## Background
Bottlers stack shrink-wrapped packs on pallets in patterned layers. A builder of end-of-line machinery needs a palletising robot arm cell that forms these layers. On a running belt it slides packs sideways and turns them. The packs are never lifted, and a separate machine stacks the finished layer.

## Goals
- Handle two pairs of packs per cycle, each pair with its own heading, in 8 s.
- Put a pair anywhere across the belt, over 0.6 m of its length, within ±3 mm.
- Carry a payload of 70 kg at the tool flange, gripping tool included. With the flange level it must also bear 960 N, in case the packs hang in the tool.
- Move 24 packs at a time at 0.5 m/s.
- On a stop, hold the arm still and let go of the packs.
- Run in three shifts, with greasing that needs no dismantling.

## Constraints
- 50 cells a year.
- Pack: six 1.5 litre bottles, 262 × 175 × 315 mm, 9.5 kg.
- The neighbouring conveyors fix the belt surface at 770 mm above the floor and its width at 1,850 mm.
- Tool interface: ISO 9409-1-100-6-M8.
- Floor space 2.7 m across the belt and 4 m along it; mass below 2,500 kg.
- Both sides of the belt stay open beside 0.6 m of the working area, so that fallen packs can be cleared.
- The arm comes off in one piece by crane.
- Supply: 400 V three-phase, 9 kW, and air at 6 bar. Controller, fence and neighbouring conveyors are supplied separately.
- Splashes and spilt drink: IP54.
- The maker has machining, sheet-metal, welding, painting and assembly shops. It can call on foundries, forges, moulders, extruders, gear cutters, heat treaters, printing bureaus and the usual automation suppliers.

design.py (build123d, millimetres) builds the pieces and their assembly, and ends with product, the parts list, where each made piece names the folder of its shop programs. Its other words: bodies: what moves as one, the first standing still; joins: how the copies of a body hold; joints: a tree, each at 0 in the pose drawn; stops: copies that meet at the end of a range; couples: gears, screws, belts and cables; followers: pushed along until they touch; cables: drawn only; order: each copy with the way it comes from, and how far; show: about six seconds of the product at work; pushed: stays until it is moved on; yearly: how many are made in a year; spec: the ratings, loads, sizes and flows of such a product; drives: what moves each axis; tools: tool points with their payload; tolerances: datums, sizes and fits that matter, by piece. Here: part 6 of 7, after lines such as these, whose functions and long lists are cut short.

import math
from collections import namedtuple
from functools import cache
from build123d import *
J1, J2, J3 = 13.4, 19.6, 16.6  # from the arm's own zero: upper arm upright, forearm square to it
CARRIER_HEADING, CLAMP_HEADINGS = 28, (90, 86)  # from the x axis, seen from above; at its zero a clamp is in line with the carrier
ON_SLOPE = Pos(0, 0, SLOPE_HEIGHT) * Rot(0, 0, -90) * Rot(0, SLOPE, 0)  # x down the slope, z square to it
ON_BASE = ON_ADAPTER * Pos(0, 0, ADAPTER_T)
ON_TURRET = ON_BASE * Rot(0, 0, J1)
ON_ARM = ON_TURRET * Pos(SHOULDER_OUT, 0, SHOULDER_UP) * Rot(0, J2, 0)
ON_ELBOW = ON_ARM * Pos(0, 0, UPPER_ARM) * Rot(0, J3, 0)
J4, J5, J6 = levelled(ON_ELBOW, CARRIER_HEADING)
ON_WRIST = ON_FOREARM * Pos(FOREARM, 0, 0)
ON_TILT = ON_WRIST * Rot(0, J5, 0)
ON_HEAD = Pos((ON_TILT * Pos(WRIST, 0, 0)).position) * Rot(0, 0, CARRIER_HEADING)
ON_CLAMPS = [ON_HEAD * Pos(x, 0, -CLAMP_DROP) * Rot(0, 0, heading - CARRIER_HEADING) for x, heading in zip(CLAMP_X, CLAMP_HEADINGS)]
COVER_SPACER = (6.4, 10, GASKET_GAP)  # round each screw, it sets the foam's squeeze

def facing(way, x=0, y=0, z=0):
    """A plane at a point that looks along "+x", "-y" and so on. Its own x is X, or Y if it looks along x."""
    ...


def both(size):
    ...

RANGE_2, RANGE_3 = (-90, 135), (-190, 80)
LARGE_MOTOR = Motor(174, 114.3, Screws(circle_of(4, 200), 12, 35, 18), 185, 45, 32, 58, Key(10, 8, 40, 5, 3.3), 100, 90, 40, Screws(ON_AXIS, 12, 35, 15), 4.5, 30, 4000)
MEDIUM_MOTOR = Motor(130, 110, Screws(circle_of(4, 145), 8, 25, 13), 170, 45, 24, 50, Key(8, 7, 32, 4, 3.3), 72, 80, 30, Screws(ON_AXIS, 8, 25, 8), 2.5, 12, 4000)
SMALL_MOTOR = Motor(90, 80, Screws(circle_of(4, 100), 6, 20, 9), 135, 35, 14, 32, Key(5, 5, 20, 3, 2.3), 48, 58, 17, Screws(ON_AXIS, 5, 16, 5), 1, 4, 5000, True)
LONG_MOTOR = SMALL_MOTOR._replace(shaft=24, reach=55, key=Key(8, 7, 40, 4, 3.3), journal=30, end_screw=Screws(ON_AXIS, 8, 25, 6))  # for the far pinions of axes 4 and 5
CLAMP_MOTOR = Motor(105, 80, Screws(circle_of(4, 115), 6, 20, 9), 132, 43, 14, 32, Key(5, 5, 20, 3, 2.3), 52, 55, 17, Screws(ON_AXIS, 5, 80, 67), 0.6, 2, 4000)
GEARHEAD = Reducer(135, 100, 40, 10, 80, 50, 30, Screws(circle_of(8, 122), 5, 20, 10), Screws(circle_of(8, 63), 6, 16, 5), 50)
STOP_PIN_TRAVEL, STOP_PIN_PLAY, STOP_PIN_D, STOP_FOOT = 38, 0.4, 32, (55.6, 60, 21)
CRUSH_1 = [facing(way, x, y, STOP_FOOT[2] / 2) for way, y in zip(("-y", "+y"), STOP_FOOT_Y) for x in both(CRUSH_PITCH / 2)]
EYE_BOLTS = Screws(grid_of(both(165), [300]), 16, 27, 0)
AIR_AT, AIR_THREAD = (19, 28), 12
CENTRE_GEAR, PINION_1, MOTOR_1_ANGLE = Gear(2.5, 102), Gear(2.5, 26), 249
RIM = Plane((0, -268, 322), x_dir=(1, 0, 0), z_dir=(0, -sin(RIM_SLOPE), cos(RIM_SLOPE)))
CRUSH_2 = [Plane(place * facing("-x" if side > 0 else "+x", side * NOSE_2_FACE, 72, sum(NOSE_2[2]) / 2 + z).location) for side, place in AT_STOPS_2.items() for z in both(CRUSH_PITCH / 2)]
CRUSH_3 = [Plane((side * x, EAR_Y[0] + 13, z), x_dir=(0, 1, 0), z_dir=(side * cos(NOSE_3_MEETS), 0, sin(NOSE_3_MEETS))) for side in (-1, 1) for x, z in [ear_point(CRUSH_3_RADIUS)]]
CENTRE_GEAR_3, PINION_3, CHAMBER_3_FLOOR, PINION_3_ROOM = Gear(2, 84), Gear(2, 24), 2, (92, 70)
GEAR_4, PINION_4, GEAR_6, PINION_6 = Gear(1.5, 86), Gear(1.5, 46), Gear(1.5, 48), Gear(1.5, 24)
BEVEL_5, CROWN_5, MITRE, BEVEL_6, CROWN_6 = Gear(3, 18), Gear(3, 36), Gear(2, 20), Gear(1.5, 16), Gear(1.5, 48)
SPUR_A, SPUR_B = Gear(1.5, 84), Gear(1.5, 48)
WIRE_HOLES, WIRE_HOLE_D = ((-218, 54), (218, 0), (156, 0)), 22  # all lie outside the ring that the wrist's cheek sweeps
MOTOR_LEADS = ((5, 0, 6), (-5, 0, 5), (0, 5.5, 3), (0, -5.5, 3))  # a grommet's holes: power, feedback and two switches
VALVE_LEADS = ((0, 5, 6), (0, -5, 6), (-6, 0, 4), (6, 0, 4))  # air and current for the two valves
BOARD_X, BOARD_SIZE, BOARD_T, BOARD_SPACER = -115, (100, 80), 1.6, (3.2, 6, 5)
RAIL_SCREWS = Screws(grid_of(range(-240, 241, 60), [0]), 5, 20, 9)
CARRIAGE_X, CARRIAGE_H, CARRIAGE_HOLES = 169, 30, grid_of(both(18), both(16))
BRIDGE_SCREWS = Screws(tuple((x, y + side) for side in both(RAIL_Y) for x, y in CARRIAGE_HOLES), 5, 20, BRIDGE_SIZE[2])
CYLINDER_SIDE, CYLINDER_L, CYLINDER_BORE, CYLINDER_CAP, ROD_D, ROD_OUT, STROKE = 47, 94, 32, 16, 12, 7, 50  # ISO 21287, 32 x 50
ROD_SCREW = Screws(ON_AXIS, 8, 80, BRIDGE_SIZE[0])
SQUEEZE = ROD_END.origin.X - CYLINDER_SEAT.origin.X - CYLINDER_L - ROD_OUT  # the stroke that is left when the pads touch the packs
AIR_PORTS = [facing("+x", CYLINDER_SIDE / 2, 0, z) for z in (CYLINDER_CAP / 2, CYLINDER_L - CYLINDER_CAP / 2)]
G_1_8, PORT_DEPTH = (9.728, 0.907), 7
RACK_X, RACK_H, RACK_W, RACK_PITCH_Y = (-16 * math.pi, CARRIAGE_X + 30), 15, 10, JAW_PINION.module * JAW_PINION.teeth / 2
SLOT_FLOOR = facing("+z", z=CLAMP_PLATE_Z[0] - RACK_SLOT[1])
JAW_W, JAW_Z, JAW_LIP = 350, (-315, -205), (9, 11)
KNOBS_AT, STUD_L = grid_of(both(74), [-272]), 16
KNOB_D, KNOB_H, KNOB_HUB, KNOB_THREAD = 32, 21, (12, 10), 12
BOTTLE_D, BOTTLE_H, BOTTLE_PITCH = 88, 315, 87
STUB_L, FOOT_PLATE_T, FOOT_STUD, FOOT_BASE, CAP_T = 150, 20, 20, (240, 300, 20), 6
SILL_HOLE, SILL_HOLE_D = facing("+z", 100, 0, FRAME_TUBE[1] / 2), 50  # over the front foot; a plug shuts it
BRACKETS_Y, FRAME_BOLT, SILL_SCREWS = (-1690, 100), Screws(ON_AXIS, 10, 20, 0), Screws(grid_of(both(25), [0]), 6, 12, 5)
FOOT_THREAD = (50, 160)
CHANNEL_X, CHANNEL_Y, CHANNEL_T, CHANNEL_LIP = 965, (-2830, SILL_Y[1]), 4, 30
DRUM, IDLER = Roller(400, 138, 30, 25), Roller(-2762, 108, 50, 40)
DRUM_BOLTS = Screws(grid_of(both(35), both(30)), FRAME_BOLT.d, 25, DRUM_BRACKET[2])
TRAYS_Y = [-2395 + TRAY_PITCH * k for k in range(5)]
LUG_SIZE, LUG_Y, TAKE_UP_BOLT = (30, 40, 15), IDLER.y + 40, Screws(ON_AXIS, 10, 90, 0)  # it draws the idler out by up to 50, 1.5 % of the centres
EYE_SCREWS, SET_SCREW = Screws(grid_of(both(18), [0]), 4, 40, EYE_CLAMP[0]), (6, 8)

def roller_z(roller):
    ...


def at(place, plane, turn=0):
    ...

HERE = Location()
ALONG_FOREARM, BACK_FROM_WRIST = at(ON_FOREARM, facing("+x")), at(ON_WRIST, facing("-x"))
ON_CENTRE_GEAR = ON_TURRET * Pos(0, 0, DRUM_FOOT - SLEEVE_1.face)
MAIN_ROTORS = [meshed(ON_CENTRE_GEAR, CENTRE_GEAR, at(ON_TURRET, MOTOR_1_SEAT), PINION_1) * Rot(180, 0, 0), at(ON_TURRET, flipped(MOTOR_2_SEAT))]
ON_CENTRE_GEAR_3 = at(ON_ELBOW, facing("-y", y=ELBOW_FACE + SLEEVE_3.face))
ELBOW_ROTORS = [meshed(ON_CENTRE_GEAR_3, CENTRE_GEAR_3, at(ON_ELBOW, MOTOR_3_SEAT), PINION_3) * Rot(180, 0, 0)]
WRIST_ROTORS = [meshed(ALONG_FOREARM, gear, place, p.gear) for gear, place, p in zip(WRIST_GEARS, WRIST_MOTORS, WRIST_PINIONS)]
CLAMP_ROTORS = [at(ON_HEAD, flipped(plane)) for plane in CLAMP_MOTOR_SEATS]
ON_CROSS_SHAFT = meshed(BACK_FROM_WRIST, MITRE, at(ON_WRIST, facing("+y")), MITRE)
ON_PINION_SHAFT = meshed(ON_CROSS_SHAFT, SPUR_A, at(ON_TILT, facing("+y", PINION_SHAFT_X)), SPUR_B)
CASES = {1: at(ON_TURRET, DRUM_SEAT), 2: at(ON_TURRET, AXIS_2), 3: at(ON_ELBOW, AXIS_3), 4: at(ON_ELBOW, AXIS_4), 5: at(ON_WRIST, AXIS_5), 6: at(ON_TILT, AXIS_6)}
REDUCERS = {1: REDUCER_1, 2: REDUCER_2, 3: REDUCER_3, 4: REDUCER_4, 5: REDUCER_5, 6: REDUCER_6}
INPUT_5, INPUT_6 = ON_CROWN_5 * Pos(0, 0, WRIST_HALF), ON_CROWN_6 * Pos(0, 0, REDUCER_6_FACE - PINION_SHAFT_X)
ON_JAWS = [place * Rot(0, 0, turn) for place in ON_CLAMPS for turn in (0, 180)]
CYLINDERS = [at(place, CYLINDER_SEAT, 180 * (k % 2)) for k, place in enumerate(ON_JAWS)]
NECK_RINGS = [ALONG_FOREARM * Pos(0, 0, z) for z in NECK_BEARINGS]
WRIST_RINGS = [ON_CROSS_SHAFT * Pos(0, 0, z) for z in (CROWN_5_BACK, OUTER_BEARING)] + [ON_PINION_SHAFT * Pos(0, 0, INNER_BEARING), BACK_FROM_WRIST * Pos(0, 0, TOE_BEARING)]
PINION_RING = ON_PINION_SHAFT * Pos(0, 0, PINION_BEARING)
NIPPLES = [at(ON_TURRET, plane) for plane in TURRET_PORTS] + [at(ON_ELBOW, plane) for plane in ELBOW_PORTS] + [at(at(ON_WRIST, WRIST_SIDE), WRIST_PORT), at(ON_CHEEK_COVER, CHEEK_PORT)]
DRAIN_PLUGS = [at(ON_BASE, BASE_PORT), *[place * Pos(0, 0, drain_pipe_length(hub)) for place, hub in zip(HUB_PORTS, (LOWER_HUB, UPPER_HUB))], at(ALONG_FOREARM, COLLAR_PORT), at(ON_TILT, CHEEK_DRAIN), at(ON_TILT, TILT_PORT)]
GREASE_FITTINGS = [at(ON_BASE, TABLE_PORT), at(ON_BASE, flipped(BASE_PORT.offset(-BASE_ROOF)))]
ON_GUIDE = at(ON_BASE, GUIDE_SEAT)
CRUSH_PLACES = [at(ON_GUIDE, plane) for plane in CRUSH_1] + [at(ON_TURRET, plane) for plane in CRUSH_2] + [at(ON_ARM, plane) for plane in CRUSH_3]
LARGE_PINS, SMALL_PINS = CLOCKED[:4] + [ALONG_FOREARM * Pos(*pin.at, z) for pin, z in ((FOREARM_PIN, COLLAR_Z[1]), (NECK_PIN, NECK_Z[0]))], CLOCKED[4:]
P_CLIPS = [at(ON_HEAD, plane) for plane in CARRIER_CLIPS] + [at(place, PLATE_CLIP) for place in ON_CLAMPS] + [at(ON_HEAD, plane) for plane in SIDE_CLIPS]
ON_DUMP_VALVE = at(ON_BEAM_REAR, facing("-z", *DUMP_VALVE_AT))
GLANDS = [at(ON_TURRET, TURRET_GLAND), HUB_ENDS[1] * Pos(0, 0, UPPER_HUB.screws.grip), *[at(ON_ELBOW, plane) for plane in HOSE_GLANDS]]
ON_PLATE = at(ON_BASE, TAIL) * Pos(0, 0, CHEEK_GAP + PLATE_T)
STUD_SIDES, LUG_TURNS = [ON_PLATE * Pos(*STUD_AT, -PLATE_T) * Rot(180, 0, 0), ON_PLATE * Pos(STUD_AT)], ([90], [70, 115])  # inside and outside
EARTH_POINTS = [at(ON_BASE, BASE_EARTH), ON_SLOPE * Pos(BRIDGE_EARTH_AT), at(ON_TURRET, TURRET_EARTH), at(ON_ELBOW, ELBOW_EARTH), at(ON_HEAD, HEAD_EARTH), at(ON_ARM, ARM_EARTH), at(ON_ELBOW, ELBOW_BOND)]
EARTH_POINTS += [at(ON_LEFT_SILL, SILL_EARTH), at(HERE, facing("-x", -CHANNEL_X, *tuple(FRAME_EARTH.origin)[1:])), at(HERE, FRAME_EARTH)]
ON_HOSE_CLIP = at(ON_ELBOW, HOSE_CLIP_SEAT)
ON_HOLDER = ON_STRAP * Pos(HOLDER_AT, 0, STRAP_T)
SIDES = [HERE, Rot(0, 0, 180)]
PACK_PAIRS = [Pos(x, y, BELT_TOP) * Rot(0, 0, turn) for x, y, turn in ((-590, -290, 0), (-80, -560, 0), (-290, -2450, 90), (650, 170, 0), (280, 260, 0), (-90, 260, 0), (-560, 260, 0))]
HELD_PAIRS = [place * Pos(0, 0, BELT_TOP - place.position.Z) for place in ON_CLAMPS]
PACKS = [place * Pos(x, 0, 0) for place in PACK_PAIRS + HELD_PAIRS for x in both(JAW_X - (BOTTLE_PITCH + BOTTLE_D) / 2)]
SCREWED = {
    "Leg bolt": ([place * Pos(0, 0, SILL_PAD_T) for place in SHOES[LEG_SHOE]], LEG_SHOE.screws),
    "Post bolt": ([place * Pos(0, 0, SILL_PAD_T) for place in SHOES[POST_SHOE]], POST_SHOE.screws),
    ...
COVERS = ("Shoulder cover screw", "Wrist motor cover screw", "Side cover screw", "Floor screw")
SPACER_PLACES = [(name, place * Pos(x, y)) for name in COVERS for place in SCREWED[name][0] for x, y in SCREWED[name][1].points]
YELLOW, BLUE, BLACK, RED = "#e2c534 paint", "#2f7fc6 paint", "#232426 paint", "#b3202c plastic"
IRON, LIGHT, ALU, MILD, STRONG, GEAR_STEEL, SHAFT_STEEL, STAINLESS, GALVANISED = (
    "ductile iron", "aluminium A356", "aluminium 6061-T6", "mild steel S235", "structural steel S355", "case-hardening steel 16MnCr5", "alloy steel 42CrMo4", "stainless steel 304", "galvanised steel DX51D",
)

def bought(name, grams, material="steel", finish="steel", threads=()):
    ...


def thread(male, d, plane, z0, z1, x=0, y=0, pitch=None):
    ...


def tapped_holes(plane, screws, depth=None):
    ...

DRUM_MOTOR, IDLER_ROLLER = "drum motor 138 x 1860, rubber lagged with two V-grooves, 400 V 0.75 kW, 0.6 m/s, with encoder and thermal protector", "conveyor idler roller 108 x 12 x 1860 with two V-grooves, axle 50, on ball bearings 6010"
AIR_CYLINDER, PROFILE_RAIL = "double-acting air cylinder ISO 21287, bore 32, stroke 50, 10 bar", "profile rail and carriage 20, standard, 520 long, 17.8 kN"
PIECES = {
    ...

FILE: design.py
    "Eye bolt": bought("eye bolt DIN 580 M16", 290, finish="zinc steel", threads=[thread(True, EYE_BOLTS.d, Plane.XY, 0, -EYE_BOLTS.length)]),
    "Power socket": bought("heavy-duty panel socket, size 24B, IP65, keyed, 500 V, six modules: 9 contacts of 40 A, 16 of 16 A, 17 of 10 A, and earth", 480, "aluminium", "grey paint"),
    "Signal socket": bought("heavy-duty panel socket, size 10B, IP65, keyed, shielded, 42 contacts of 10 A", 260, "aluminium", "grey paint"),
    "Battery box": bought("battery box with four 1.5 V cells and a flange seal, for the encoders", 420, "ABS", "black plastic"),
    "Air inlet": bought("bulkhead push-in fitting M12 x 1, 8 mm tube, 10 bar", 25, "brass", "chrome", [thread(True, AIR_THREAD, Plane.XY, 0, -16, pitch=1)]),
    "Machine foot": bought("machine foot M20 with anchor plate 240 x 300, 3000 kg", 11500, finish=BLACK, threads=[thread(True, FOOT_STUD, Plane.XY, *FOOT_THREAD)]),
    "Hole plug": bought(f"round push-in plug for a {SILL_HOLE_D} hole", 13, "HDPE", BLUE.replace("paint", "plastic")),
    "Lock nut": {"bought": f"ISO4032 M{FOOT_STUD}"},
    **{name: {"bought": f"ISO4017 M{bolt.d}x{bolt.length} with thread lock"} for name, bolt in (("Frame bolt", FRAME_BOLT), ("Drum bolt", DRUM_BOLTS))},
    **dict.fromkeys(("Frame nut", "Drum nut", "Take-up nut"), {"bought": f"ISO4032 M{FRAME_BOLT.d}"}),
    "Take-up bolt": {"bought": f"ISO4017 M{TAKE_UP_BOLT.d}x{TAKE_UP_BOLT.length}"},
    "Set screw": {"bought": "ISO4026 M{}x{} with thread lock".format(*SET_SCREW)},
    "Terminal box": bought("terminal box IP66 with terminals, glands, drive socket and signal socket, 400 V", 600, "aluminium", "#c9c9c2 paint"),
    "Photo-eye": bought("through-beam photo-eye 24 V 1 W with rod clip", 70, "ABS", "black plastic"),
    "Drum motor stator": bought(DRUM_MOTOR, 11000),
    "Drum motor shell": bought(DRUM_MOTOR, 30000),
    "Idler axle": bought(IDLER_ROLLER, 30300),
    "Idler shell": bought(IDLER_ROLLER, 54000),
    **dict.fromkeys(("Left belt", "Right belt"), bought("flat conveyor belt, PVC on polyester, 920 x 3, with V-guide 10 x 6 at one edge, spliced endless as a matched pair", 21000, "rubber", "#4d4d4c plastic")),
    "Pack": bought("pack of six 1.5 litre bottles", 9500, "PET", "#f4681c plastic") | {"prop": True},
    "Cover spacer": bought("spacer sleeve {} x {} x {}".format(*COVER_SPACER), 1.5, STAINLESS, "stainless steel"),
    "Board spacer": bought("nylon spacer sleeve {} x {} x {}".format(*BOARD_SPACER), 0.1, "PA6", "white plastic"),
    **{
        name: bought(f"split sealing grommet for a {WIRE_HOLE_D} hole and leads of {', '.join(str(d) for *_, d in leads)}, IP66, EPDM", 7, "rubber EPDM", "black rubber")
        for name, leads in (("Grommet", MOTOR_LEADS), ("Valve grommet", VALVE_LEADS))
    },
    "Conduit ring": bought("split retaining ring for corrugated conduit 44", 7, "PA6", "black plastic"),
    "Conduit socket": bought("swivelling flange connector for corrugated conduit 44, IP66 with its flat seal", 110, "PA6", "black plastic"),
    "Solenoid valve": bought("pneumatic solenoid valve 5/2, G1/8, 24 V DC 3 W, with fittings", 160, "aluminium", "#35668c paint"),
    "Rail": bought(PROFILE_RAIL, 1150, "bearing steel"),
    "Carriage": bought(PROFILE_RAIL, 300, "bearing steel", threads=tapped_holes(facing("+z", z=CARRIAGE_H), BRIDGE_SCREWS._replace(points=CARRIAGE_HOLES), 6)),
    "Cylinder body": bought(AIR_CYLINDER, 350, "aluminium", "aluminium", [thread(False, G_1_8[0], port, 0, -PORT_DEPTH, pitch=G_1_8[1]) for port in AIR_PORTS]),
    "Piston rod": bought(AIR_CYLINDER, 75, STAINLESS, "stainless steel", tapped_holes(facing("+z", z=CYLINDER_L + ROD_OUT), ROD_SCREW)),
    **{
        name: bought(f"one-way flow control G1/8, {sockets} 6 mm tube, 10 bar", grams, "brass", "black plastic", [thread(True, G_1_8[0], Plane.XY, 0, 1 - PORT_DEPTH, pitch=G_1_8[1])])
        for name, sockets, grams in (("Throttle", "socket for", 22), ("Branch throttle", "swivel Y for", 27))
    },
    "Cylinder switch": bought("magnetic cylinder switch 24 V, with its clip for the groove", 1.5, "PA6", "black plastic"),
    "Weld stud": bought("weld stud M6 x 16, ISO 13918 PT, stainless steel", 3, STAINLESS, "stainless steel", [thread(True, 6, Plane.XY, 1, STUD_L)]),
    "Star knob": bought("star knob 32, DIN 6336, M6 threaded bush with locking patch", 14, "PA6", "black plastic", [thread(False, 6, Plane.XY, 0, KNOB_THREAD)]),
}


# ---------------------------------------------------------------- bodies and joins
def one(*names):
    return [f"{name}-1" for name in names]


def each(name, count, group=0):
    """The copies of a piece, or one of its groups of so many."""
    return [f"{name}-{group * count + k + 1}" for k in range(count)]


def screws_of(*names, at=None):
    """The screws of patterns, at all their places or at those listed."""
    return [copy for name in names for places, screws in [SCREWED[name]] for k in at or range(len(places)) for copy in each(name, len(screws.points), k)]


def motor_case(label, k=0):
    return [copy for part in ("frame", "O-ring", "stator", "brake", "encoder") for copy in each(f"{label} {part}", 1, k)] + each(f"{label} bearing", 2, k)


def motor(label, k=0):
    return motor_case(label, k) + each(f"{label} rotor", 1, k)


def reducer_case(label, k=0):
    return each(f"{label} case", 1, k) + each(f"{label} O-ring", 1, k) + each(f"{label} lip seal", 1, k) + each(f"{label} main bearing", 2, k)


def reducer_output(label, k=0):
    return each(f"{label} carrier", 1, k) + each(f"{label} face O-ring", 1, k) + (each(f"{label} disc", 2) if f"{label} disc" in PIECES else [])


def reducer(label, k=0):
    return reducer_case(label, k) + reducer_output(label, k) + each(f"{label} input", 1, k)


def bearing(size, k=0):
    return each(f"Bearing {size} inner", 1, k) + each(f"Bearing {size} outer", 1, k)


def wrist_pinion(k):
    return [f"Pinion {k + 4}-1", *(one("Pinion 6 washer", "Pinion 6 screw") if k == 2 else [f"Wrist pinion {part}-{k + 1}" for part in ("washer", "screw")])]


def clip(k):
    return [f"P-clip-{k + 1}", f"Clip screw-{k + 1}"]


def spacers(*names):
    return [f"Cover spacer-{k}" for k, (name, _) in enumerate(SPACER_PLACES, 1) if name in names]


def earth(k):
    return [f"Earth washer-{k + 1}", f"Earth screw-{k + 1}"]


def crush(*places):
    cups = each("Long crush buffer", len(CRUSH_1)) + each("Crush buffer", len(CRUSH_2 + CRUSH_3))
    return [copy for k in places for copy in (cups[k], f"Crush buffer screw-{k + 1}")]


def numbered(name, *numbers):
    return [f"{name}-{k}" for k in numbers]


HELD, WRIST_UNITS = len(PACK_PAIRS), (("Wrist motor", 0), ("Wrist motor", 1), ("Axis 6 motor", 0))
BODIES = {
    "frame": [],
    "stop pin": one("Stop pin", "Buffer") + crush(*range(4)),
    "turret": one("Turret", "Tube seal", "Stop dog", "Shoulder gasket", "Shoulder cover", "Hood seal", "Harness gland") + spacers(COVERS[0]) + earth(2) + crush(*range(4, 8)) + numbered("Grease nipple", 1, 2)
    + reducer_case("Reducer 1") + reducer_case("Reducer 2") + motor_case("Main motor") + motor_case("Main motor", 1)
    + screws_of("Case 1 screw", "Case 2 screw", "Main motor screw", "Shoulder cover screw", "Stop dog screw"),
    "centre gear": one("Centre gear", "Reducer 1 input") + screws_of("Centre gear screw"),
    "rotor 1": one("Main motor rotor", "Pinion 1", "Main pinion washer", "Main pinion screw"),
    "rotor 2": ["Main motor rotor-2", *one("Reducer 2 input", "Draw bolt 2")],
    "upper arm": one("Upper arm", "Lower hub cap", "Upper hub cap", "Elbow tube", "Gland nut", "Lower drain pipe", "Upper drain pipe") + ["Harness gland-2", *earth(5), *crush(8, 9), *each("Harness clamp", 4)]
    + numbered("Large spring pin", 2, 3) + numbered("Drain plug", 2, 3) + reducer_output("Reducer 2") + reducer_output("Reducer 3")
    + screws_of("Carrier 2 screw", "Carrier 3 screw", "Lower cap screw", "Upper cap screw", "Harness clamp screw"),
    "elbow": one("Elbow housing", "Wrist motor cover", "Wrist motor gasket", "Side cover", "Side gasket", "Window seal", "Elbow tube seal", "Holder strap", "Conduit holder", "Conduit ring", "Conduit seal", "Hose clip", "Hose clip screw")
    + [*spacers(*COVERS[1:3]), *earth(3), *earth(6), *each("Cable gland", 2), *each("Threaded insert", 4), "Bearing 6801 outer-2"] + numbered("Grease nipple", 3, 4)
    + reducer_case("Reducer 3") + reducer_case("Reducer 4") + motor_case("Elbow motor") + [copy for unit in WRIST_UNITS for copy in motor_case(*unit)]
    + screws_of("Case 3 screw", "Case 4 screw", "Elbow motor screw", "Wrist motor screw", "Wrist motor cover screw", "Side cover screw", "Strap screw", "Holder screw"),
    "centre gear 3": one("Centre gear 3", "Reducer 3 input") + screws_of("Centre gear 3 screw"),
    "rotor 3": one("Elbow motor rotor", "Pinion 3", "Pinion 3 washer", "Pinion 3 screw"),
    **{f"rotor {k + 4}": [f"{label} rotor-{n + 1}", *wrist_pinion(k)] for k, (label, n) in enumerate(WRIST_UNITS)},
    "gear 4": one("Gear 4", "Reducer 4 input", "Bearing 6810 outer") + screws_of("Gear 4 screw"),
    "forearm": one("Collar", "Shaft seal", "Forearm", "Wrist neck", "Wrist housing", "Wrist cap", "Wrist cap O-ring", "Nose cap", "Bearing 6801 outer") + each("Bearing 6907 outer", 2) + each("Large spring pin", 3, 1) + ["Grease nipple-5", "Drain plug-4"]
    + reducer_output("Reducer 4") + reducer_case("Reducer 5") + screws_of("Carrier 4 screw", "Forearm screw", "Neck screw", "Wrist housing screw", "Wrist cap screw", "Case 5 screw"),
    "drive tube": one("Drive tube", "Gear 5", "Bearing 6810 inner", "Bearing 6806 outer", "Neck spacer", "Bevel pinion 5", "Pinion shim", "Tube key") + ["Bearing 6902 outer-4"] + each("Bearing 6907 inner", 2),
    "drive shaft": one("Drive shaft", "Gear 6", "Bearing 6806 inner", "Mitre spacer", "Mitre gear", "Shaft key") + ["Bearing 6902 inner-4", "Circlip-3"] + each("Small shim", 2) + each("Bearing 6801 inner", 2),
    "crown 5": one("Crown gear 5", "Crown 5 shim", "Reducer 5 input", "Bearing 6902 outer") + screws_of("Crown 5 screw"),
    "tilt body": one("Tilt body", "Cheek gasket", "Cheek cover", "Snap ring", "Bearing 6002 outer", "Small spring pin") + each("Bearing 6902 outer", 3)[1:] + ["Grease nipple-6", *numbered("Drain plug", 5, 6)]
    + reducer_output("Reducer 5") + reducer_case("Reducer 6") + screws_of("Carrier 5 screw", "Case 6 screw", "Cheek cover screw"),
    "cross shaft": one("Cross shaft", "Large wrist spur", "Circlip") + ["Mitre gear-2", "Circlip-4"] + each("Small shim", 2, 1) + each("Short key", 2) + each("Bearing 6902 inner", 2),
    "pinion shaft": one("Bevel pinion 6", "Small wrist spur", "Pinion spacer", "Bearing 6002 inner") + ["Circlip-2", "Short key-3", "Bearing 6902 inner-3"] + each("Small shim", 2, 2),
    "crown 6": one("Crown gear 6", "Crown 6 shim", "Reducer 6 input") + screws_of("Crown 6 screw"),
    "head": one("Tool flange", "Dowel", "Head carrier", "Carrier lid", "Lid gasket", "Head board", "Conduit socket", "Valve grommet") + earth(4) + each("Board spacer", 4) + each("Grommet", 2) + each("Solenoid valve", 2)
    + ["Small spring pin-2", *reducer_output("Reducer 6")] + [copy for k in range(2) for copy in motor_case("Clamp motor", k) + reducer_case("Gearhead", k) + clip(k) + clip(k + 4)]
    + screws_of("Carrier 6 screw", "Tool screw", "Lid screw", "Board screw", "Conduit socket screw", "Valve screw", "Gearhead screw", "Clamp motor screw"),
    **{f"rotor {k + 7}": [f"{name}-{k + 1}" for name in ("Clamp motor rotor", "Gearhead input", "Gearhead draw bolt")] for k in range(2)},
    **{
        f"clamp {k + 1}": [f"Clamp plate-{k + 1}", f"Centre block-{k + 1}", f"Pinion axle-{k + 1}", f"Small spring pin-{k + 3}", *clip(k + 2)] + reducer_output("Gearhead", k)
        + [copy for name in ("Rail", "Cylinder body", "Branch throttle", "Throttle", "Cylinder switch") for copy in each(name, 2, k)]
        + screws_of("Clamp plate screw", "Centre block screw", at=[k]) + screws_of("Rail screw", "Cylinder screw", at=[2 * k, 2 * k + 1])
        for k in range(2)
    },
    **{
        f"jaw {k + 1}": [f"{name}-{k + 1}" for name in ("Jaw bridge", "Piston rod", "Centring rack", "Tie rod", "Back plate", "Jaw plate", "Jaw pad")]
        + [copy for name in ("Carriage", "Rack spacer", "Jaw cheek", "Weld stud", "Star knob") for copy in each(name, 2, k)]
        + screws_of("Bridge screw", "Rod screw", "Rack screw", at=[k]) + screws_of("Cheek screw", "Tie rod screw", at=[2 * k, 2 * k + 1])
        for k in range(4)
    },
    **{f"centring pinion {k}": [f"Centring pinion-{k}"] for k in (1, 2)},
    **{f"packs {k + 1}": each("Pack", 2, HELD + k) for k in range(2)},
    "drum": one("Drum motor shell"),
    "idler": one("Idler shell"),
}


def joined(how, first, *others):
    return [[first, other, how] for other in others]


# the faces between collar, forearm, neck and wrist housing, the hub caps, and the threads that end in a grease chamber, get liquid sealant, which is no join here
JOINS = [
    *[join for k, sill in enumerate(one("Left sill", "Right sill")) for join in joined("weld", sill, *each("Cross member", 2), *each("End cap", 3, k)[:2], *each("Stub", 2, k), f"Leg pad-{k + 1}", f"Post pad-{k + 1}")],
    *[[f"Stub-{k}", f"Foot plate-{k}", "weld"] for k in (1, 2, 3, 4)],
    *[join for k in (1, 2) for join in joined("weld", f"Raking leg-{k}", f"Leg shoe-{k}", f"End cap-{3 * k}", f"Rafter-{k}", *one("Beam bottom", "Beam front", "Beam rear")) + joined("weld", f"Post-{k}", f"Post shoe-{k}", f"Rafter-{k}")],
    *[join for plate in one("Beam top", "Beam bottom") for join in joined("weld", plate, *one("Beam front", "Beam rear"), *each("Beam rib", 2))],
    *[join for k in (1, 2) for join in joined("weld", f"Corner plate-{k}", f"Raking leg-{k}", f"Duct-{k}", *one("Beam top", "Beam front")) + joined("weld", "Beam bottom-1", f"Duct-{k}")],
    *[[plug, sill, "press"] for plug, sill in zip(each("Hole plug", 2), one("Left sill", "Right sill"))],
    *joined("weld", "Beam top-1", *each("Seat bar", 2)),
    *[[pin, bar, "press"] for pin, bar in zip(one("Round locating pin", "Flatted locating pin"), each("Seat bar", 2))],
    *[[pin, host, "press"] for pin, host in zip(each("Large spring pin", 6), one(*[f"Reducer {k} carrier" for k in (1, 2, 3, 4)], "Collar", "Forearm"))],
    *[[pin, host, "press"] for pin, host in zip(each("Small spring pin", 4), one("Reducer 5 carrier", "Reducer 6 carrier") + each("Gearhead carrier", 2))],
    *joined("glue", "Shoulder cover-1", "Hood seal-1"),
    *joined("glue", "Side cover-1", "Window seal-1"),
    *[[f"Pinion axle-{k}", f"Centre block-{k}", "press"] for k in (1, 2)],
    *[[plate, under, "glue"] for plate, under in zip(each("Name plate", 3), ("Raking leg-1", "Raking leg-2", "Corner plate-2"))],
    *[[lug, frame, "weld"] for lug, frame in zip(each("Take-up lug", 2), one("Left side frame", "Right side frame"))],
    *[join for k in (1, 2) for join in ([f"Photo-eye-{k}", f"Sensor post-{k}", "clamp"], [f"Fork pocket-{k}", f"Pocket bracket-{k}", "weld"])],
    *[[f"Pack-{k}", belt, "rests"] for k, place in enumerate(PACKS[: 2 * HELD], 1) for belt, side in zip(one("Left belt", "Right belt"), (-1, 1)) if side * place.position.X > -BOTTLE_PITCH / 2],
    *[[a, b, "press"] for a, b in (one("Cable tube", "Base"), one("Tube seal", "Turret"), one("Elbow tube", "Upper arm"), one("Elbow tube seal", "Elbow housing"), one("Shaft seal", "Collar"), one("Dowel", "Head carrier"))],
    *joined("press", "Conduit holder-1", *each("Threaded insert", 4)),  # the knurled inserts are pressed in hot
    *joined("press", "Conduit holder-1", "Conduit ring-1", "Conduit seal-1"),
    *joined("press", "Stop pin-1", "Buffer-1"),
    *joined("press", "Head carrier-1", "Valve grommet-1", *each("Grommet", 2)),
    *joined("press", "Gear 4-1", "Bearing 6810 outer-1"),
    *joined("press", "Gear 5-1", "Bearing 6810 inner-1", "Bearing 6806 outer-1"),
    *joined("press", "Gear 6-1", "Bearing 6806 inner-1", "Bearing 6801 inner-2"),
    *joined("press", "Drive tube-1", "Bevel pinion 5-1", *each("Bearing 6907 inner", 2)),
    *joined("press", "Drive shaft-1", "Bearing 6902 inner-4", "Bearing 6801 inner-1"),
    *joined("press", "Bevel pinion 5-1", "Bearing 6902 outer-4"),
    *joined("press", "Wrist neck-1", *each("Bearing 6907 outer", 2)),
    *joined("press", "Wrist housing-1", "Bearing 6801 outer-1", "Nose cap-1"),
    *joined("press", "Reducer 5 input-1", "Bearing 6902 outer-1"),
    *joined("press", "Tilt body-1", *each("Bearing 6902 outer", 3)[1:], "Bearing 6002 outer-1"),
    *joined("press", "Cross shaft-1", *each("Bearing 6902 inner", 2)),
    *joined("press", "Bevel pinion 6-1", "Bearing 6902 inner-3", "Bearing 6002 inner-1"),
    *[join for k in range(2) for join in joined("clamp", f"Cylinder body-{2 * k + 1}", *each("Cylinder switch", 2, k))],
    *[join for k in range(4) for join in joined("weld", f"Back plate-{k + 1}", *each("Jaw cheek", 2, k)) + joined("weld", f"Jaw plate-{k + 1}", *each("Weld stud", 2, k)) + joined("glue", f"Jaw plate-{k + 1}", f"Jaw pad-{k + 1}")],
]


# ---------------------------------------------------------------- joints, gearing and drives
def point(place, x=0, y=0, z=0):
    return [round(v, 4) for v in (place * Pos(x, y, z)).position]


def way(place, toward="+z"):
    return [round(v, 7) for v in Plane(at(place, facing(toward) if isinstance(toward, str) else Plane((0, 0, 0), z_dir=toward))).z_dir]


def hinge(name, on, moves, place, toward="+z", ends=None, now=0):
    return {"name": name, "type": "hinge", "on": on, "moves": moves, "at": point(place), "axis": way(place, toward)} | ({"range": [end - now for end in ends]} if ends else {})

# the conduit has slack for the whole range of axis 4 or of axis 6; the controller keeps their sum within one turn, which ranges of single joints can't say
JOINTS = [
    hinge("axis 1", "frame", "turret", CASES[1], "-z", both(180), J1),
    hinge("axis 2", "turret", "upper arm", CASES[2], "+z", RANGE_2, J2),
    hinge("axis 3", "upper arm", "elbow", CASES[3], "+z", RANGE_3, J3),
    hinge("axis 4", "elbow", "forearm", CASES[4], "+z", both(360), round(J4)),
    hinge("axis 5", "forearm", "tilt body", ON_WRIST, "+y", both(125), round(J5)),
    hinge("axis 6", "tilt body", "head", ON_HEAD, "+z", both(360), round(J6)),
    *[hinge(f"axis {k + 7}", "head", f"clamp {k + 1}", place, "+z", both(180), CLAMP_HEADINGS[k] - CARRIER_HEADING) for k, place in enumerate(ON_CLAMPS)],
    {"name": "stop pin", "type": "slide", "on": "frame", "moves": "stop pin", "at": point(ON_GUIDE), "axis": way(ON_GUIDE, "+y"), "range": list(both(STOP_PIN_TRAVEL))},
    *[{"name": f"jaw {k + 1}", "type": "slide", "on": f"clamp {k // 2 + 1}", "moves": f"jaw {k + 1}", "at": point(place), "axis": way(place), "range": [-SQUEEZE, STROKE - SQUEEZE]} for k, place in enumerate(CYLINDERS)],
    # the held packs only stand between the jaws, and come out along them, over the side frame's edge
    *[{"name": f"packs {k + 1}", "type": "slide", "on": f"clamp {k + 1}", "moves": f"packs {k + 1}", "at": point(place), "axis": way(place * Rot(0, 0, turn) * Rot(1, 0, 0), "+y"), "range": [0, JAW_W], "loose": True} for k, (place, turn) in enumerate(zip(HELD_PAIRS, (0, 180)))],
    *[hinge(f"rotor {k}", on, f"rotor {k}", place) for k, on, place in zip(range(1, 9), ["turret"] * 2 + ["elbow"] * 4 + ["head"] * 2, MAIN_ROTORS + ELBOW_ROTORS + WRIST_ROTORS + CLAMP_ROTORS)],
    hinge("centre gear", "turret", "centre gear", ON_CENTRE_GEAR),
    hinge("centre gear 3", "elbow", "centre gear 3", ON_CENTRE_GEAR_3, "-z"),
    *[hinge(f"centring pinion {k}", f"clamp {k}", f"centring pinion {k}", at(place, SLOT_FLOOR)) for k, place in enumerate(ON_CLAMPS, 1)],
    hinge("gear 4", "elbow", "gear 4", CASES[4]),
    hinge("drive tube", "forearm", "drive tube", NECK_RINGS[0]),
    hinge("drive shaft", "forearm", "drive shaft", ON_WRIST, "+x"),
    hinge("crown 5", "forearm", "crown 5", INPUT_5),
    hinge("cross shaft", "tilt body", "cross shaft", WRIST_RINGS[1]),
    hinge("pinion shaft", "tilt body", "pinion shaft", PINION_RING),
    hinge("crown 6", "tilt body", "crown 6", INPUT_6),
    *[hinge(name, "frame", name, Pos(0, roller.y, roller_z(roller)), "-x") for name, roller in (("drum", DRUM), ("idler", IDLER))],
]


def mesh(follows, gear, drive, mate, sense, *between):
    return {"follows": follows, "drive": drive, "ratio": sense * mate.teeth / gear.teeth, "between": [name if name[-2] == "-" else f"{name}-1" for name in between]}


def reduced(follows, axis, label, r, output="carrier", k=1):
    return {"follows": follows, "drive": f"axis {axis}", "ratio": r.ratio, "between": [f"{label} input-{k}", f"{label} {output}-{k}"], "unit": True}


# each couple follows one joint; in truth the drives of axes 5 and 6 also turn with the wrist axes before them, and the controller makes up for it
COUPLES = [
    *[reduced(follows, k, f"Reducer {k}", REDUCERS[k]) for k, follows in enumerate(("centre gear", "rotor 2", "centre gear 3", "gear 4", "crown 5", "crown 6"), 1)],
    *[reduced(f"rotor {k + 6}", k + 6, "Gearhead", GEARHEAD, k=k) for k in (1, 2)],
    mesh("rotor 1", PINION_1, "centre gear", CENTRE_GEAR, 1, "Pinion 1", "Centre gear"),
    mesh("rotor 3", PINION_3, "centre gear 3", CENTRE_GEAR_3, -1, "Pinion 3", "Centre gear 3"),
    mesh("rotor 4", PINION_4, "gear 4", GEAR_4, -1, "Pinion 4", "Gear 4"),
    mesh("drive tube", BEVEL_5, "crown 5", CROWN_5, 1, "Bevel pinion 5", "Crown gear 5"),
    mesh("rotor 5", PINION_4, "drive tube", GEAR_4, -1, "Pinion 5", "Gear 5"),
    mesh("pinion shaft", BEVEL_6, "crown 6", CROWN_6, -1, "Bevel pinion 6", "Crown gear 6"),
    mesh("cross shaft", SPUR_A, "pinion shaft", SPUR_B, -1, "Large wrist spur", "Small wrist spur"),
    mesh("drive shaft", MITRE, "cross shaft", MITRE, 1, "Mitre gear-1", "Mitre gear-2"),
    mesh("rotor 6", PINION_6, "drive shaft", GEAR_6, -1, "Pinion 6", "Gear 6"),
    *[{"follows": f"centring pinion {k}", "drive": f"jaw {2 * k - 1}", "ratio": -1 / math.radians(RACK_PITCH_Y), "between": [f"Centring pinion-{k}", f"Centring rack-{2 * k - 1}"]} for k in (1, 2)],
    *[{"follows": f"jaw {2 * k}", "drive": f"centring pinion {k}", "ratio": -math.radians(RACK_PITCH_Y), "between": [f"Centring rack-{2 * k}", f"Centring pinion-{k}"]} for k in (1, 2)],
    *[{"follows": "idler", "drive": "drum", "between": one("Idler shell", "Drum motor shell"), "belt": belt} for belt in one("Left belt", "Right belt")],
]


REDUCER_YIELD, MESH_YIELD, OVERLOAD = 0.85, 0.98, 2.2


def servo(axis, label, k, m, speed, **more):
    """Its torques follow from the motor's, through the couples between rotor and axis."""
    gain, joint = 1, f"rotor {axis}"
    while couple := next((c for c in COUPLES if c["follows"] == joint), None):
        gain, joint = gain * abs(couple["ratio"]) * (REDUCER_YIELD if couple.get("unit") else MESH_YIELD), couple["drive"]
    rated = round(m.torque * gain)
    return {"joint": joint, "by": [f"{label} stator-{k}", f"{label} rotor-{k}"], "rated": rated, "peak": round(OVERLOAD * rated), "speed": speed, "brake": True, **more}


DRIVES = [
    servo(1, "Main motor", 1, LARGE_MOTOR, 160),
    servo(2, "Main motor", 2, LARGE_MOTOR, 120),
    servo(3, "Elbow motor", 1, MEDIUM_MOTOR, 120),
    servo(4, "Wrist motor", 1, LONG_MOTOR, 225),
    servo(5, "Wrist motor", 2, LONG_MOTOR, 225, **{"with": "axis 4"}),
    servo(6, "Axis 6 motor", 1, SMALL_MOTOR, 225, **{"with": "axis 5"}),  # motor 6 turns with axis 4 too
    *[servo(k + 6, "Clamp motor", k, CLAMP_MOTOR, 300) for k in (1, 2)],
    # at 6 bar a cylinder shuts its jaw with the lower force, and opens it with the higher
    *[{"joint": f"jaw {k}", "by": [f"Cylinder body-{k}", f"Piston rod-{k}"], "rated": 415, "peak": 480, "speed": 200} for k in (1, 2, 3, 4)],
    {"joint": "drum", "by": one("Drum motor stator", "Drum motor shell"), "rated": 75, "peak": 150, "speed": 500},
]


# ---------------------------------------------------------------- order of assembly
def put(copies, place, toward, travel):
    return {"put": copies, "from": way(place, toward), "travel": travel}


def fasten(name, *at):
    places, screws = SCREWED[name]
    return [put(screws_of(name, at=[k]), places[k], "+z", screws.length + 15) for k in at or range(len(places))]


def one_by_one(name, travel):
    return [put([copy], SCREWED[name][0][0], "+z", travel) for copy in screws_of(name)]


def group(name, first, *steps):
    """Built aside, starting from the first copies."""
    return {"group": name, "steps": [{"put": first}, *[step for entry in steps for step in (entry if isinstance(entry, list) else [entry])]]}


def screwed_in(name, places, first=0):
    return [put([f"{name}-{first + k + 1}"], place, "+z", 40) for k, place in enumerate(places)]


def earthed(k):
    return [put([copy], EARTH_POINTS[k], "+z", 20) for copy in earth(k)]


def cupped(*places, travel=60):
    return [put([copy], CRUSH_PLACES[k], "+z", travel) for k in places for copy in crush(k)]


def stud_side(k):
    """Washer, nut, lugs, washer and nut on one end of the earth stud."""
    lugs = numbered("Cable lug", *((1,), (2, 3))[k])
    return [put([copy], STUD_SIDES[k], "+z", 22) for copy in (f"Stud washer-{2 * k + 1}", f"Earth nut-{2 * k + 1}", *lugs, f"Stud washer-{2 * k + 2}", f"Earth nut-{2 * k + 2}")]


def large_pin(n):
    return put([f"Large spring pin-{n}"], LARGE_PINS[n - 1], "+z", 20)


def small_pin(n):
    return put([f"Small spring pin-{n}"], SMALL_PINS[n - 1], "+z", 15)


def clipped(k):
    return [put([copy], P_CLIPS[k], "+z", 25) for copy in clip(k)]


def jaw_steps(k):
    place, n = ON_JAWS[k], k + 1
    return [
        group(f"jaw frame {n}", [f"Back plate-{n}"], *[put([cheek], place, side, 30) for cheek, side in zip(each("Jaw cheek", 2, k), ("-y", "+y"))], put([f"Tie rod-{n}"], place, "+x", 40), fasten("Tie rod screw", 2 * k, 2 * k + 1)),
        group(f"jaw plate {n}", [f"Jaw plate-{n}"], put(each("Weld stud", 2, k), place, "+x", 30), put([f"Jaw pad-{n}"], place, "-x", 30)),
    ]


def clamp_steps(k):
    place, jaws, n = ON_CLAMPS[k], (2 * k, 2 * k + 1), k + 1
    rails = [put([f"Rail-{2 * k + side + 1}", f"Carriage-{4 * k + side + 1}", f"Carriage-{4 * k + 4 - side}"], place, "-z", 50) for side in range(2)]
    covered = [abs(abs(x) - CARRIAGE_X) < 45 for x, _ in RAIL_SCREWS.points] * 2
    free, hidden = ([copy for copy, under in zip(screws_of("Rail screw", at=jaws), covered) if under == wanted] for wanted in (False, True))
    aside = {carriage: [-100 * v for v in way(ON_JAWS[j], "+x")] for j in jaws for carriage in each("Carriage", 2, j)}
    return [
        put([f"Clamp plate-{n}"], place, "-z", 30), *fasten("Clamp plate screw", k), *clipped(k + 2), *rails, put(free, place, "-z", 40), put(hidden, place, "-z", 40) | {"aside": aside},
        put([f"@centring {n}"], place, "-z", 80), *fasten("Centre block screw", k),
        *[step for j in jaws for step in (put([f"@cylinder {j + 1}"], place, "-z", 80), *fasten("Cylinder screw", j))],
        *[step for j in jaws for step in (put(each("Rack spacer", 2, j), place, "-z", 60), put([f"Jaw bridge-{j + 1}"], place, "-z", 60), *fasten("Bridge screw", j), *fasten("Rod screw", j), *fasten("Rack screw", j))],
        *[step for j in jaws for step in (put([f"@jaw frame {j + 1}"], place, "-z", 60), *fasten("Cheek screw", 2 * j, 2 * j + 1), put([f"@jaw plate {j + 1}"], ON_JAWS[j], "-x", 40), put(each("Star knob", 2, j), ON_JAWS[j], "+x", 30))],
    ]


TRAY_FIXINGS = 2 * len(TRAYS_Y)
ORDER = [
    *[group(f"foot {k}", [f"Machine foot-{k}"], put([f"Lock nut-{k}"], HERE, "+z", 100)) for k in (1, 2, 3, 4)],
    group(
        "floor frame", one("Left sill"), put(each("Cross member", 2), HERE, "+x", 100), put(one("Right sill"), HERE, "+x", 100),
        put(["End cap-1", "End cap-4"], HERE, "-y", 30), put(["End cap-2", "End cap-5"], HERE, "+y", 30), put(each("Leg pad", 2) + each("Post pad", 2), HERE, "+z", 50),
        put(each("Stub", 4), HERE, "-z", 50), put(each("Foot plate", 4), HERE, "-z", 50), *[put([f"@foot {k}"], HERE, "-z", 80) for k in (1, 2, 3, 4)],
    ),
    group("left side", one("Left side frame"), put(["Take-up lug-1"], HERE, "-x", 40)),
    group("right side", one("Right side frame"), put(["Take-up lug-2"], HERE, "+x", 40)),
    group(
        "conveyor", ["@left side"], put(each("Bed tray", len(TRAYS_Y)), HERE, "+x", 100),
        put(["@right side"], HERE, "+x", 80),
        *[[put(each("Frame bolt", TRAY_FIXINGS, k), side, "+x", 40), put(each("Frame nut", TRAY_FIXINGS, k), side, "-x", 30)] for k, side in enumerate(SIDES)],
        put(one("Drum motor stator", "Drum motor shell"), HERE, "+y", 260), put(one("Idler axle", "Idler shell"), HERE, "-y", 140),
        *[[put([f"Drum bracket-{k + 1}"], side, "+x", 40), put(each("Drum bolt", 4, k), side, "+x", 40), put(each("Drum nut", 4, k), side, "-x", 15)] for k, side in enumerate(SIDES)],
        {"put": one("Left belt", "Right belt"), "in_place": "wound"},  # each is drawn round the rollers and spliced there
        *[[put([f"Take-up nut-{k}"], HERE, "+y", 30), put([f"Take-up bolt-{k}"], HERE, "+y", TAKE_UP_BOLT.length + 10)] for k in (1, 2)],
        *[[put([f"Post clamp-{k + 1}"], side, "+x", 40), *fasten("Post clamp screw", k), put([f"Sensor post-{k + 1}"], HERE, "+z", 60), put([f"Set screw-{k + 1}"], side, "+x", 30), put([f"Photo-eye-{k + 1}"], HERE, "+z", 60)] for k, side in enumerate(SIDES)],
    ),
    group(
        "gantry", one("Beam top"), put(each("Corner plate", 2), ON_SLOPE, "-z", 30), put(one("Beam front"), ON_SLOPE, "-z", 50), put(one("Beam rear"), ON_SLOPE, "-z", 50), put(each("Beam rib", 2) + each("Duct", 2), ON_SLOPE, "-z", 220), put(one("Beam bottom"), ON_SLOPE, "-z", 50),
        put(each("Seat bar", 2), ON_SLOPE, "+z", 50), put(["Raking leg-1"], HERE, "-x", 50), put(["Raking leg-2"], HERE, "+x", 50), put(["End cap-3", "End cap-6"], ON_SLOPE, "-x", 100), put(each("Rafter", 2), ON_SLOPE, "-z", 50), put(each("Post", 2), HERE, "-z", 50),
    ),
    group("stop guide", one("Stop pin"), cupped(*range(4), travel=100), put(one("Stop guide"), ON_GUIDE, "+z", 60), put(one("Buffer"), ON_GUIDE, "+z", 25)),
    group("axis 1", reducer("Reducer 1"), large_pin(1), put(one("Centre gear"), ON_BASE, "+z", 30), fasten("Centre gear screw")),
    *[group(f"pocket {k + 1}", [f"Pocket bracket-{k + 1}"], put([f"Fork pocket-{k + 1}"], ON_BASE, "+z", 40), put(each("Eye bolt", 2, k), ON_BASE, "+z", 40)) for k in range(2)],
    group(
        "connector plate", one("Connector plate"), put(one("Earth stud"), ON_PLATE, "+z", 40), stud_side(0), stud_side(1), put(one("Air inlet"), ON_PLATE, "+z", 70),
        put(one("Power socket", "Signal socket", "Battery box"), ON_PLATE, "+z", 40), fasten("Power socket screw"), fasten("Signal socket screw"), fasten("Battery box screw"),
    ),
    group(
        "base", one("Base"), put(one("Cable tube"), ON_BASE, "-z", 380), screwed_in("Grease fitting", GREASE_FITTINGS), screwed_in("Drain plug", DRAIN_PLUGS[:1]),
        put(one("Plate gasket"), ON_PLATE, "+z", 30), put(["@connector plate"], ON_PLATE, "+z", 40), fasten("Connector plate screw"), earthed(0), put(["@stop guide"], ON_GUIDE, "+z", 90), fasten("Stop guide screw"),
        *[[put([f"@pocket {k + 1}"], ON_BASE, "+z", 200), *fasten("Pocket screw", k)] for k in range(2)],
    ),
    group("motor 1", motor("Main motor"), put(one("Pinion 1"), MAIN_ROTORS[0], "+z", 70), put(one("Main pinion washer"), MAIN_ROTORS[0], "+z", 20), fasten("Main pinion screw")),
    group("axis 3", reducer("Reducer 3"), large_pin(3), put(one("Centre gear 3"), ON_ELBOW, "-y", 30), fasten("Centre gear 3 screw")),
    group("motor 3", motor("Elbow motor"), put(one("Pinion 3"), ELBOW_ROTORS[0], "+z", 70), put(one("Pinion 3 washer"), ELBOW_ROTORS[0], "+z", 20), fasten("Pinion 3 screw")),
    group("side cover", one("Side cover"), put(one("Window seal"), ON_ELBOW, "+y", 20)),
    group("upper cap", one("Upper hub cap"), put(["Harness gland-2"], ON_ARM, "+y", 30), put(one("Gland nut"), ON_ARM, "-y", 20)),
    *[group(f"motor {k + 4}", motor(*WRIST_UNITS[k]), *[put([copy], place, "+z", 100) for copy in wrist_pinion(k)]) for k, place in enumerate(WRIST_ROTORS)],
    group("gear 5", one("Gear 5"), put(bearing(6810), ALONG_FOREARM, "+z", 30), put(bearing(6806), ALONG_FOREARM, "-z", 30), put(one("Gear 6"), ALONG_FOREARM, "-z", 30), put(bearing(6801, 1), ALONG_FOREARM, "-z", 20)),
    group("axis 4", reducer("Reducer 4"), large_pin(4), put(one("Gear 4"), ALONG_FOREARM, "-z", 30), fasten("Gear 4 screw"), put(["@gear 5"], ALONG_FOREARM, "-z", 40)),
    group(
        "drive shaft", one("Drive shaft"), put(bearing(6902, 3), ALONG_FOREARM, "+z", 130), put(one("Mitre spacer"), ALONG_FOREARM, "+z", 130), put(["Small shim-1"], ALONG_FOREARM, "+z", 130), put(one("Shaft key"), ALONG_FOREARM, "+x", 20),
        put(["Mitre gear-1"], ALONG_FOREARM, "+z", 130), put(["Small shim-2"], ALONG_FOREARM, "+z", 100), put(["Circlip-3"], ALONG_FOREARM, "+z", 100),
    ),
    group(
        "axis 5", reducer("Reducer 5"), small_pin(1), put(bearing(6902), ON_WRIST, "-y", 30), put(one("Crown 5 shim"), ON_WRIST, "-y", 30), put(one("Crown gear 5"), ON_WRIST, "-y", 30), fasten("Crown 5 screw"),
        put(one("Cross shaft"), ON_WRIST, "+y", 100), put(["Small shim-3"], ON_WRIST, "-y", 40), put(one("Short key"), ON_CROSS_SHAFT, "+x", 8), put(["Mitre gear-2"], ON_WRIST, "-y", 40), put(["Small shim-4"], ON_WRIST, "-y", 20), put(["Circlip-4"], ON_WRIST, "-y", 20),
    ),
    group("pinion shaft", one("Bevel pinion 6"), put(["Small shim-5"], ON_WRIST, "+y", 100), put(bearing(6902, 2), ON_WRIST, "+y", 100), put(one("Pinion spacer"), ON_WRIST, "+y", 100), put(bearing(6002), ON_WRIST, "+y", 40), put(["Small shim-6"], ON_WRIST, "+y", 40), put(["Short key-3"], ON_PINION_SHAFT, "+x", 10)),
    group("wrist cap", one("Wrist cap"), put(one("Wrist cap O-ring"), ON_WRIST, "+y", 20)),
    group("collar", one("Collar"), put(one("Shaft seal"), ALONG_FOREARM, "-z", 35), large_pin(5), screwed_in("Drain plug", DRAIN_PLUGS[3:4], 3)),
    group("shoulder cover", one("Shoulder cover"), put(one("Hood seal"), at(ON_TURRET, RIM), "-z", 20)),
    group("axis 6", reducer("Reducer 6"), small_pin(2), put(one("Crown 6 shim"), ON_TILT, "-x", 30), put(one("Crown gear 6"), ON_TILT, "-x", 30), fasten("Crown 6 screw")),
    group(
        "wrist", one("Wrist neck"), put(bearing(6907), ALONG_FOREARM, "-z", 40), put(one("Drive tube"), ALONG_FOREARM, "-z", 160), put(one("Neck spacer"), ALONG_FOREARM, "+z", 130), put(bearing(6907, 1), ALONG_FOREARM, "+z", 60),
        put(one("Pinion shim"), ALONG_FOREARM, "+z", 50), {"put": one("Tube key"), "path": [[5 * v for v in way(ALONG_FOREARM, "+x")], [40 * v for v in way(ALONG_FOREARM)]]}, put(one("Bevel pinion 5"), ALONG_FOREARM, "+z", 50), put(["@drive shaft"], ALONG_FOREARM, "+z", 950),
        put(one("Wrist housing"), ALONG_FOREARM, "+z", 170), fasten("Wrist housing screw"), put(bearing(6801), ALONG_FOREARM, "+z", 30), put(one("Nose cap"), ALONG_FOREARM, "+z", 20),
        put(["@axis 5"], ON_WRIST, "+y", 60), fasten("Case 5 screw"), put(["@wrist cap"], ON_WRIST, "-y", 20), fasten("Wrist cap screw"), put(["Grease nipple-5"], ON_WRIST, "-y", 20),
        put(one("Tilt body"), ON_WRIST, "+y", 220), fasten("Carrier 5 screw"), put(bearing(6902, 1), ON_WRIST, "+y", 40), put(["Short key-2"], ON_CROSS_SHAFT, "+x", 10), put(["@pinion shaft"], ON_WRIST, "+y", 120), put(one("Snap ring"), ON_WRIST, "+y", 30),
        put(one("Large wrist spur"), ON_WRIST, "+y", 30), put(one("Small wrist spur"), ON_WRIST, "+y", 30), put(each("Circlip", 2), ON_WRIST, "+y", 20), put(one("Cheek gasket"), ON_WRIST, "+y", 20), put(one("Cheek cover"), ON_WRIST, "+y", 20), fasten("Cheek cover screw"),
        screwed_in("Grease nipple", NIPPLES[5:], 5), screwed_in("Drain plug", DRAIN_PLUGS[4:], 4),
        put(["@axis 6"], ON_TILT, "+x", 50), fasten("Case 6 screw"), put(one("Tool flange"), ON_TILT, "+x", 20), fasten("Carrier 6 screw"),
    ),
    # reducer 2 and the gearheads go in whole; in truth each input gear is bolted to its motor first, and comes and goes with it
    group(
        "elbow", one("Elbow housing"), put(one("Elbow tube seal"), ON_ELBOW, "+y", 120), put(["@axis 3"], ON_ELBOW, "+y", 140), fasten("Case 3 screw"), put(["@motor 3"], ON_ELBOW, "-y", 90), fasten("Elbow motor screw"),
        put(["@axis 4"], ON_ELBOW, "+x", 130), fasten("Case 4 screw"), *[[put([f"@motor {k + 4}"], ON_ELBOW, "-x", 110), *fasten("Wrist motor screw", k)] for k in range(3)],
        screwed_in("Grease nipple", NIPPLES[2:4], 2),
        earthed(3), earthed(6), put(one("Wrist motor gasket"), ON_ELBOW, "-x", 220), put(spacers(COVERS[1]), ON_ELBOW, "-x", 20), put(one("Wrist motor cover"), ON_ELBOW, "-x", 220), fasten("Wrist motor cover screw"),
        put(one("Side gasket"), ON_ELBOW, "-y", 240), put(spacers(COVERS[2]), ON_ELBOW, "-y", 20), put(["@side cover"], ON_ELBOW, "-y", 240), fasten("Side cover screw"), screwed_in("Cable gland", GLANDS[2:]),
        put(one("Hose clip"), ON_HOSE_CLIP, "+z", 40), fasten("Hose clip screw"),
    ),
    group("upper arm", one("Upper arm"), cupped(8, 9), earthed(5)),
    group("holder", one("Conduit holder"), put(one("Conduit ring"), ON_HOLDER, "-x", 100), put(one("Conduit seal"), ON_HOLDER, "-x", 100), put(each("Threaded insert", 4), ON_ELBOW, "-z", 20), put(one("Holder strap"), ON_ELBOW, "-z", 20), fasten("Holder screw")),
    group(
        "arm", one("Turret"), earthed(2), cupped(*range(4, 8)), put(one("Tube seal"), ON_BASE, "-z", 120), put(["@axis 1"], ON_BASE, "-z", 100), fasten("Case 1 screw"), put(["@base"], ON_BASE, "-z", 220), fasten("Carrier 1 screw"),
        put(one("Floor gasket"), ON_BASE, "-z", 40), put(spacers(COVERS[3]), ON_BASE, "-z", 40), put(one("Base floor"), ON_BASE, "-z", 40), fasten("Floor screw"),
        put(reducer("Reducer 2"), ON_TURRET, "+y", 130), fasten("Case 2 screw"), large_pin(2), put(["@motor 1"], ON_TURRET, "+z", 120), fasten("Main motor screw", 0), put(motor("Main motor", 1), ON_TURRET, "-y", 80), fasten("Main motor screw", 1), fasten("Draw bolt 2"),
        put(one("Stop dog"), ON_TURRET, "+y", 20), fasten("Stop dog screw"), screwed_in("Harness gland", GLANDS[:1]), screwed_in("Grease nipple", NIPPLES[:2]),
        put(one("Shoulder gasket"), ON_TURRET, "-y", 400), put(spacers(COVERS[0]), at(ON_TURRET, RIM), "+z", 20), put(["@shoulder cover"], at(ON_TURRET, RIM), "+z", 400), fasten("Shoulder cover screw"),
        put(["@upper arm"], ON_ARM, "+y", 80), fasten("Carrier 2 screw"), put(["@elbow"], ON_ARM, "-y", 80), fasten("Carrier 3 screw"), put(one("Elbow tube"), ON_ARM, "+y", 260), put(one("Lower drain pipe", "Upper drain pipe"), ON_ARM, "+y", 100),
        put(one("Lower hub cap"), ON_ARM, "+y", 20), put(["@upper cap"], ON_ARM, "+y", 30), fasten("Lower cap screw"), fasten("Upper cap screw"), screwed_in("Drain plug", DRAIN_PLUGS[1:3], 1),
        put(numbered("Harness clamp", 1, 3), ON_ARM, "+y", 30), put(numbered("Harness clamp", 2, 4), ON_ARM, "+y", 30), fasten("Harness clamp screw"),
        put(["@collar"], ALONG_FOREARM, "+z", 30), fasten("Carrier 4 screw"), put(one("Forearm"), ALONG_FOREARM, "+z", 30), one_by_one("Forearm screw", 50), large_pin(6),
        put(["@wrist"], ALONG_FOREARM, "+z", 780), one_by_one("Neck screw", 50), put(["@holder"], ON_ELBOW, "+z", 30), fasten("Strap screw"),
    ),
    *[step for k in range(4) for step in jaw_steps(k)],
    *[group(f"cylinder {k + 1}", [f"Cylinder body-{k + 1}", f"Piston rod-{k + 1}"], [put(each("Cylinder switch", 2, k // 2), place, "+x", 20)] * (k % 2 == 0), put(each("Throttle" if k % 2 else "Branch throttle", 2, k // 2), place, "+x", 20)) for k, place in enumerate(CYLINDERS)],
    *[group(f"centring {k + 1}", [f"Centre block-{k + 1}"], *[put(copies, HERE, "+z", 30) for copies in ([f"Pinion axle-{k + 1}"], [f"Centring pinion-{k + 1}"], each("Centring rack", 2, k))]) for k in range(2)],
    group(
        "head", one("Head carrier"), put(one("Dowel", "Valve grommet") + each("Grommet", 2), ON_HEAD, "+z", 30), put(each("Solenoid valve", 2) + one("Conduit socket"), ON_HEAD, "+z", 40), fasten("Valve screw"), fasten("Conduit socket screw"),
        earthed(4), put(each("Board spacer", 4), ON_HEAD, "-z", 40), put(one("Head board"), ON_HEAD, "-z", 40), fasten("Board screw"),
        *[[put(reducer("Gearhead", k), ON_HEAD, "-z", 80), *fasten("Gearhead screw", k), small_pin(k + 3), *clipped(k), *clipped(k + 4), put(motor("Clamp motor", k), ON_HEAD, "+z", 50), *fasten("Clamp motor screw", k), *fasten("Gearhead draw bolt", k)] for k in range(2)],
    ),
    {"put": ["@floor frame"]},
    # the floor frame is the gantry's welding jig: the shoes are bolted to their pads first, and legs and posts are fitted and welded to them there
    put(each("Leg shoe", 2) + each("Post shoe", 2), HERE, "+z", 50), *fasten("Leg bolt"), *fasten("Post bolt"), put(["@gantry"], HERE, "+z", 400),
    put(each("Name plate", 3), ON_SLOPE, "+z", 20), put(one("Adapter plate"), ON_SLOPE, "+z", 40), *fasten("Adapter screw"), put(one("Round locating pin", "Flatted locating pin"), ON_SLOPE, "+z", 90),
    put(each("Hole plug", 2), HERE, "+z", 20), put(one("Terminal box"), HERE, "+z", 40), *fasten("Terminal box screw"), put(one("Dump valve"), ON_DUMP_VALVE, "+z", 80), *fasten("Dump valve screw"),
    {"put": ["@conveyor"], "path": [[0, 0, 20], [0, CHANNEL_Y[0], 0]]}, *[put(each("Tie bracket", 2, k), side, "+x", 300) for k, side in enumerate(SIDES)], *fasten("Sill screw"),
    *[step for k, side in enumerate(SIDES) for step in (put(each("Frame bolt", 2, TRAY_FIXINGS + k), side, "+x", 40), put(each("Frame nut", 2, TRAY_FIXINGS + k), side, "-x", 20))],
    put(["@arm"], ON_SLOPE, "+z", 60), *one_by_one("Foot bolt", 140), *[step for k in (1, 7, 8, 9) for step in earthed(k)],
    put(["@head"], HERE, "-z", 170), put(screws_of("Tool screw"), HERE, "-z", 150), put(one("Lid gasket"), HERE, "-z", 60), put(one("Carrier lid"), HERE, "-z", 60), put(screws_of("Lid screw"), HERE, "-z", 100), *clamp_steps(0), *clamp_steps(1),
    *[put(each("Pack", 2, k), HERE, "+z", 40) for k in range(HELD)], *[{"put": each("Pack", 2, HELD + k), "path": [[0, 0, 5], [400 * v for v in way(HELD_PAIRS[k], side)]]} for k, side in enumerate(("+y", "-y"))],
]
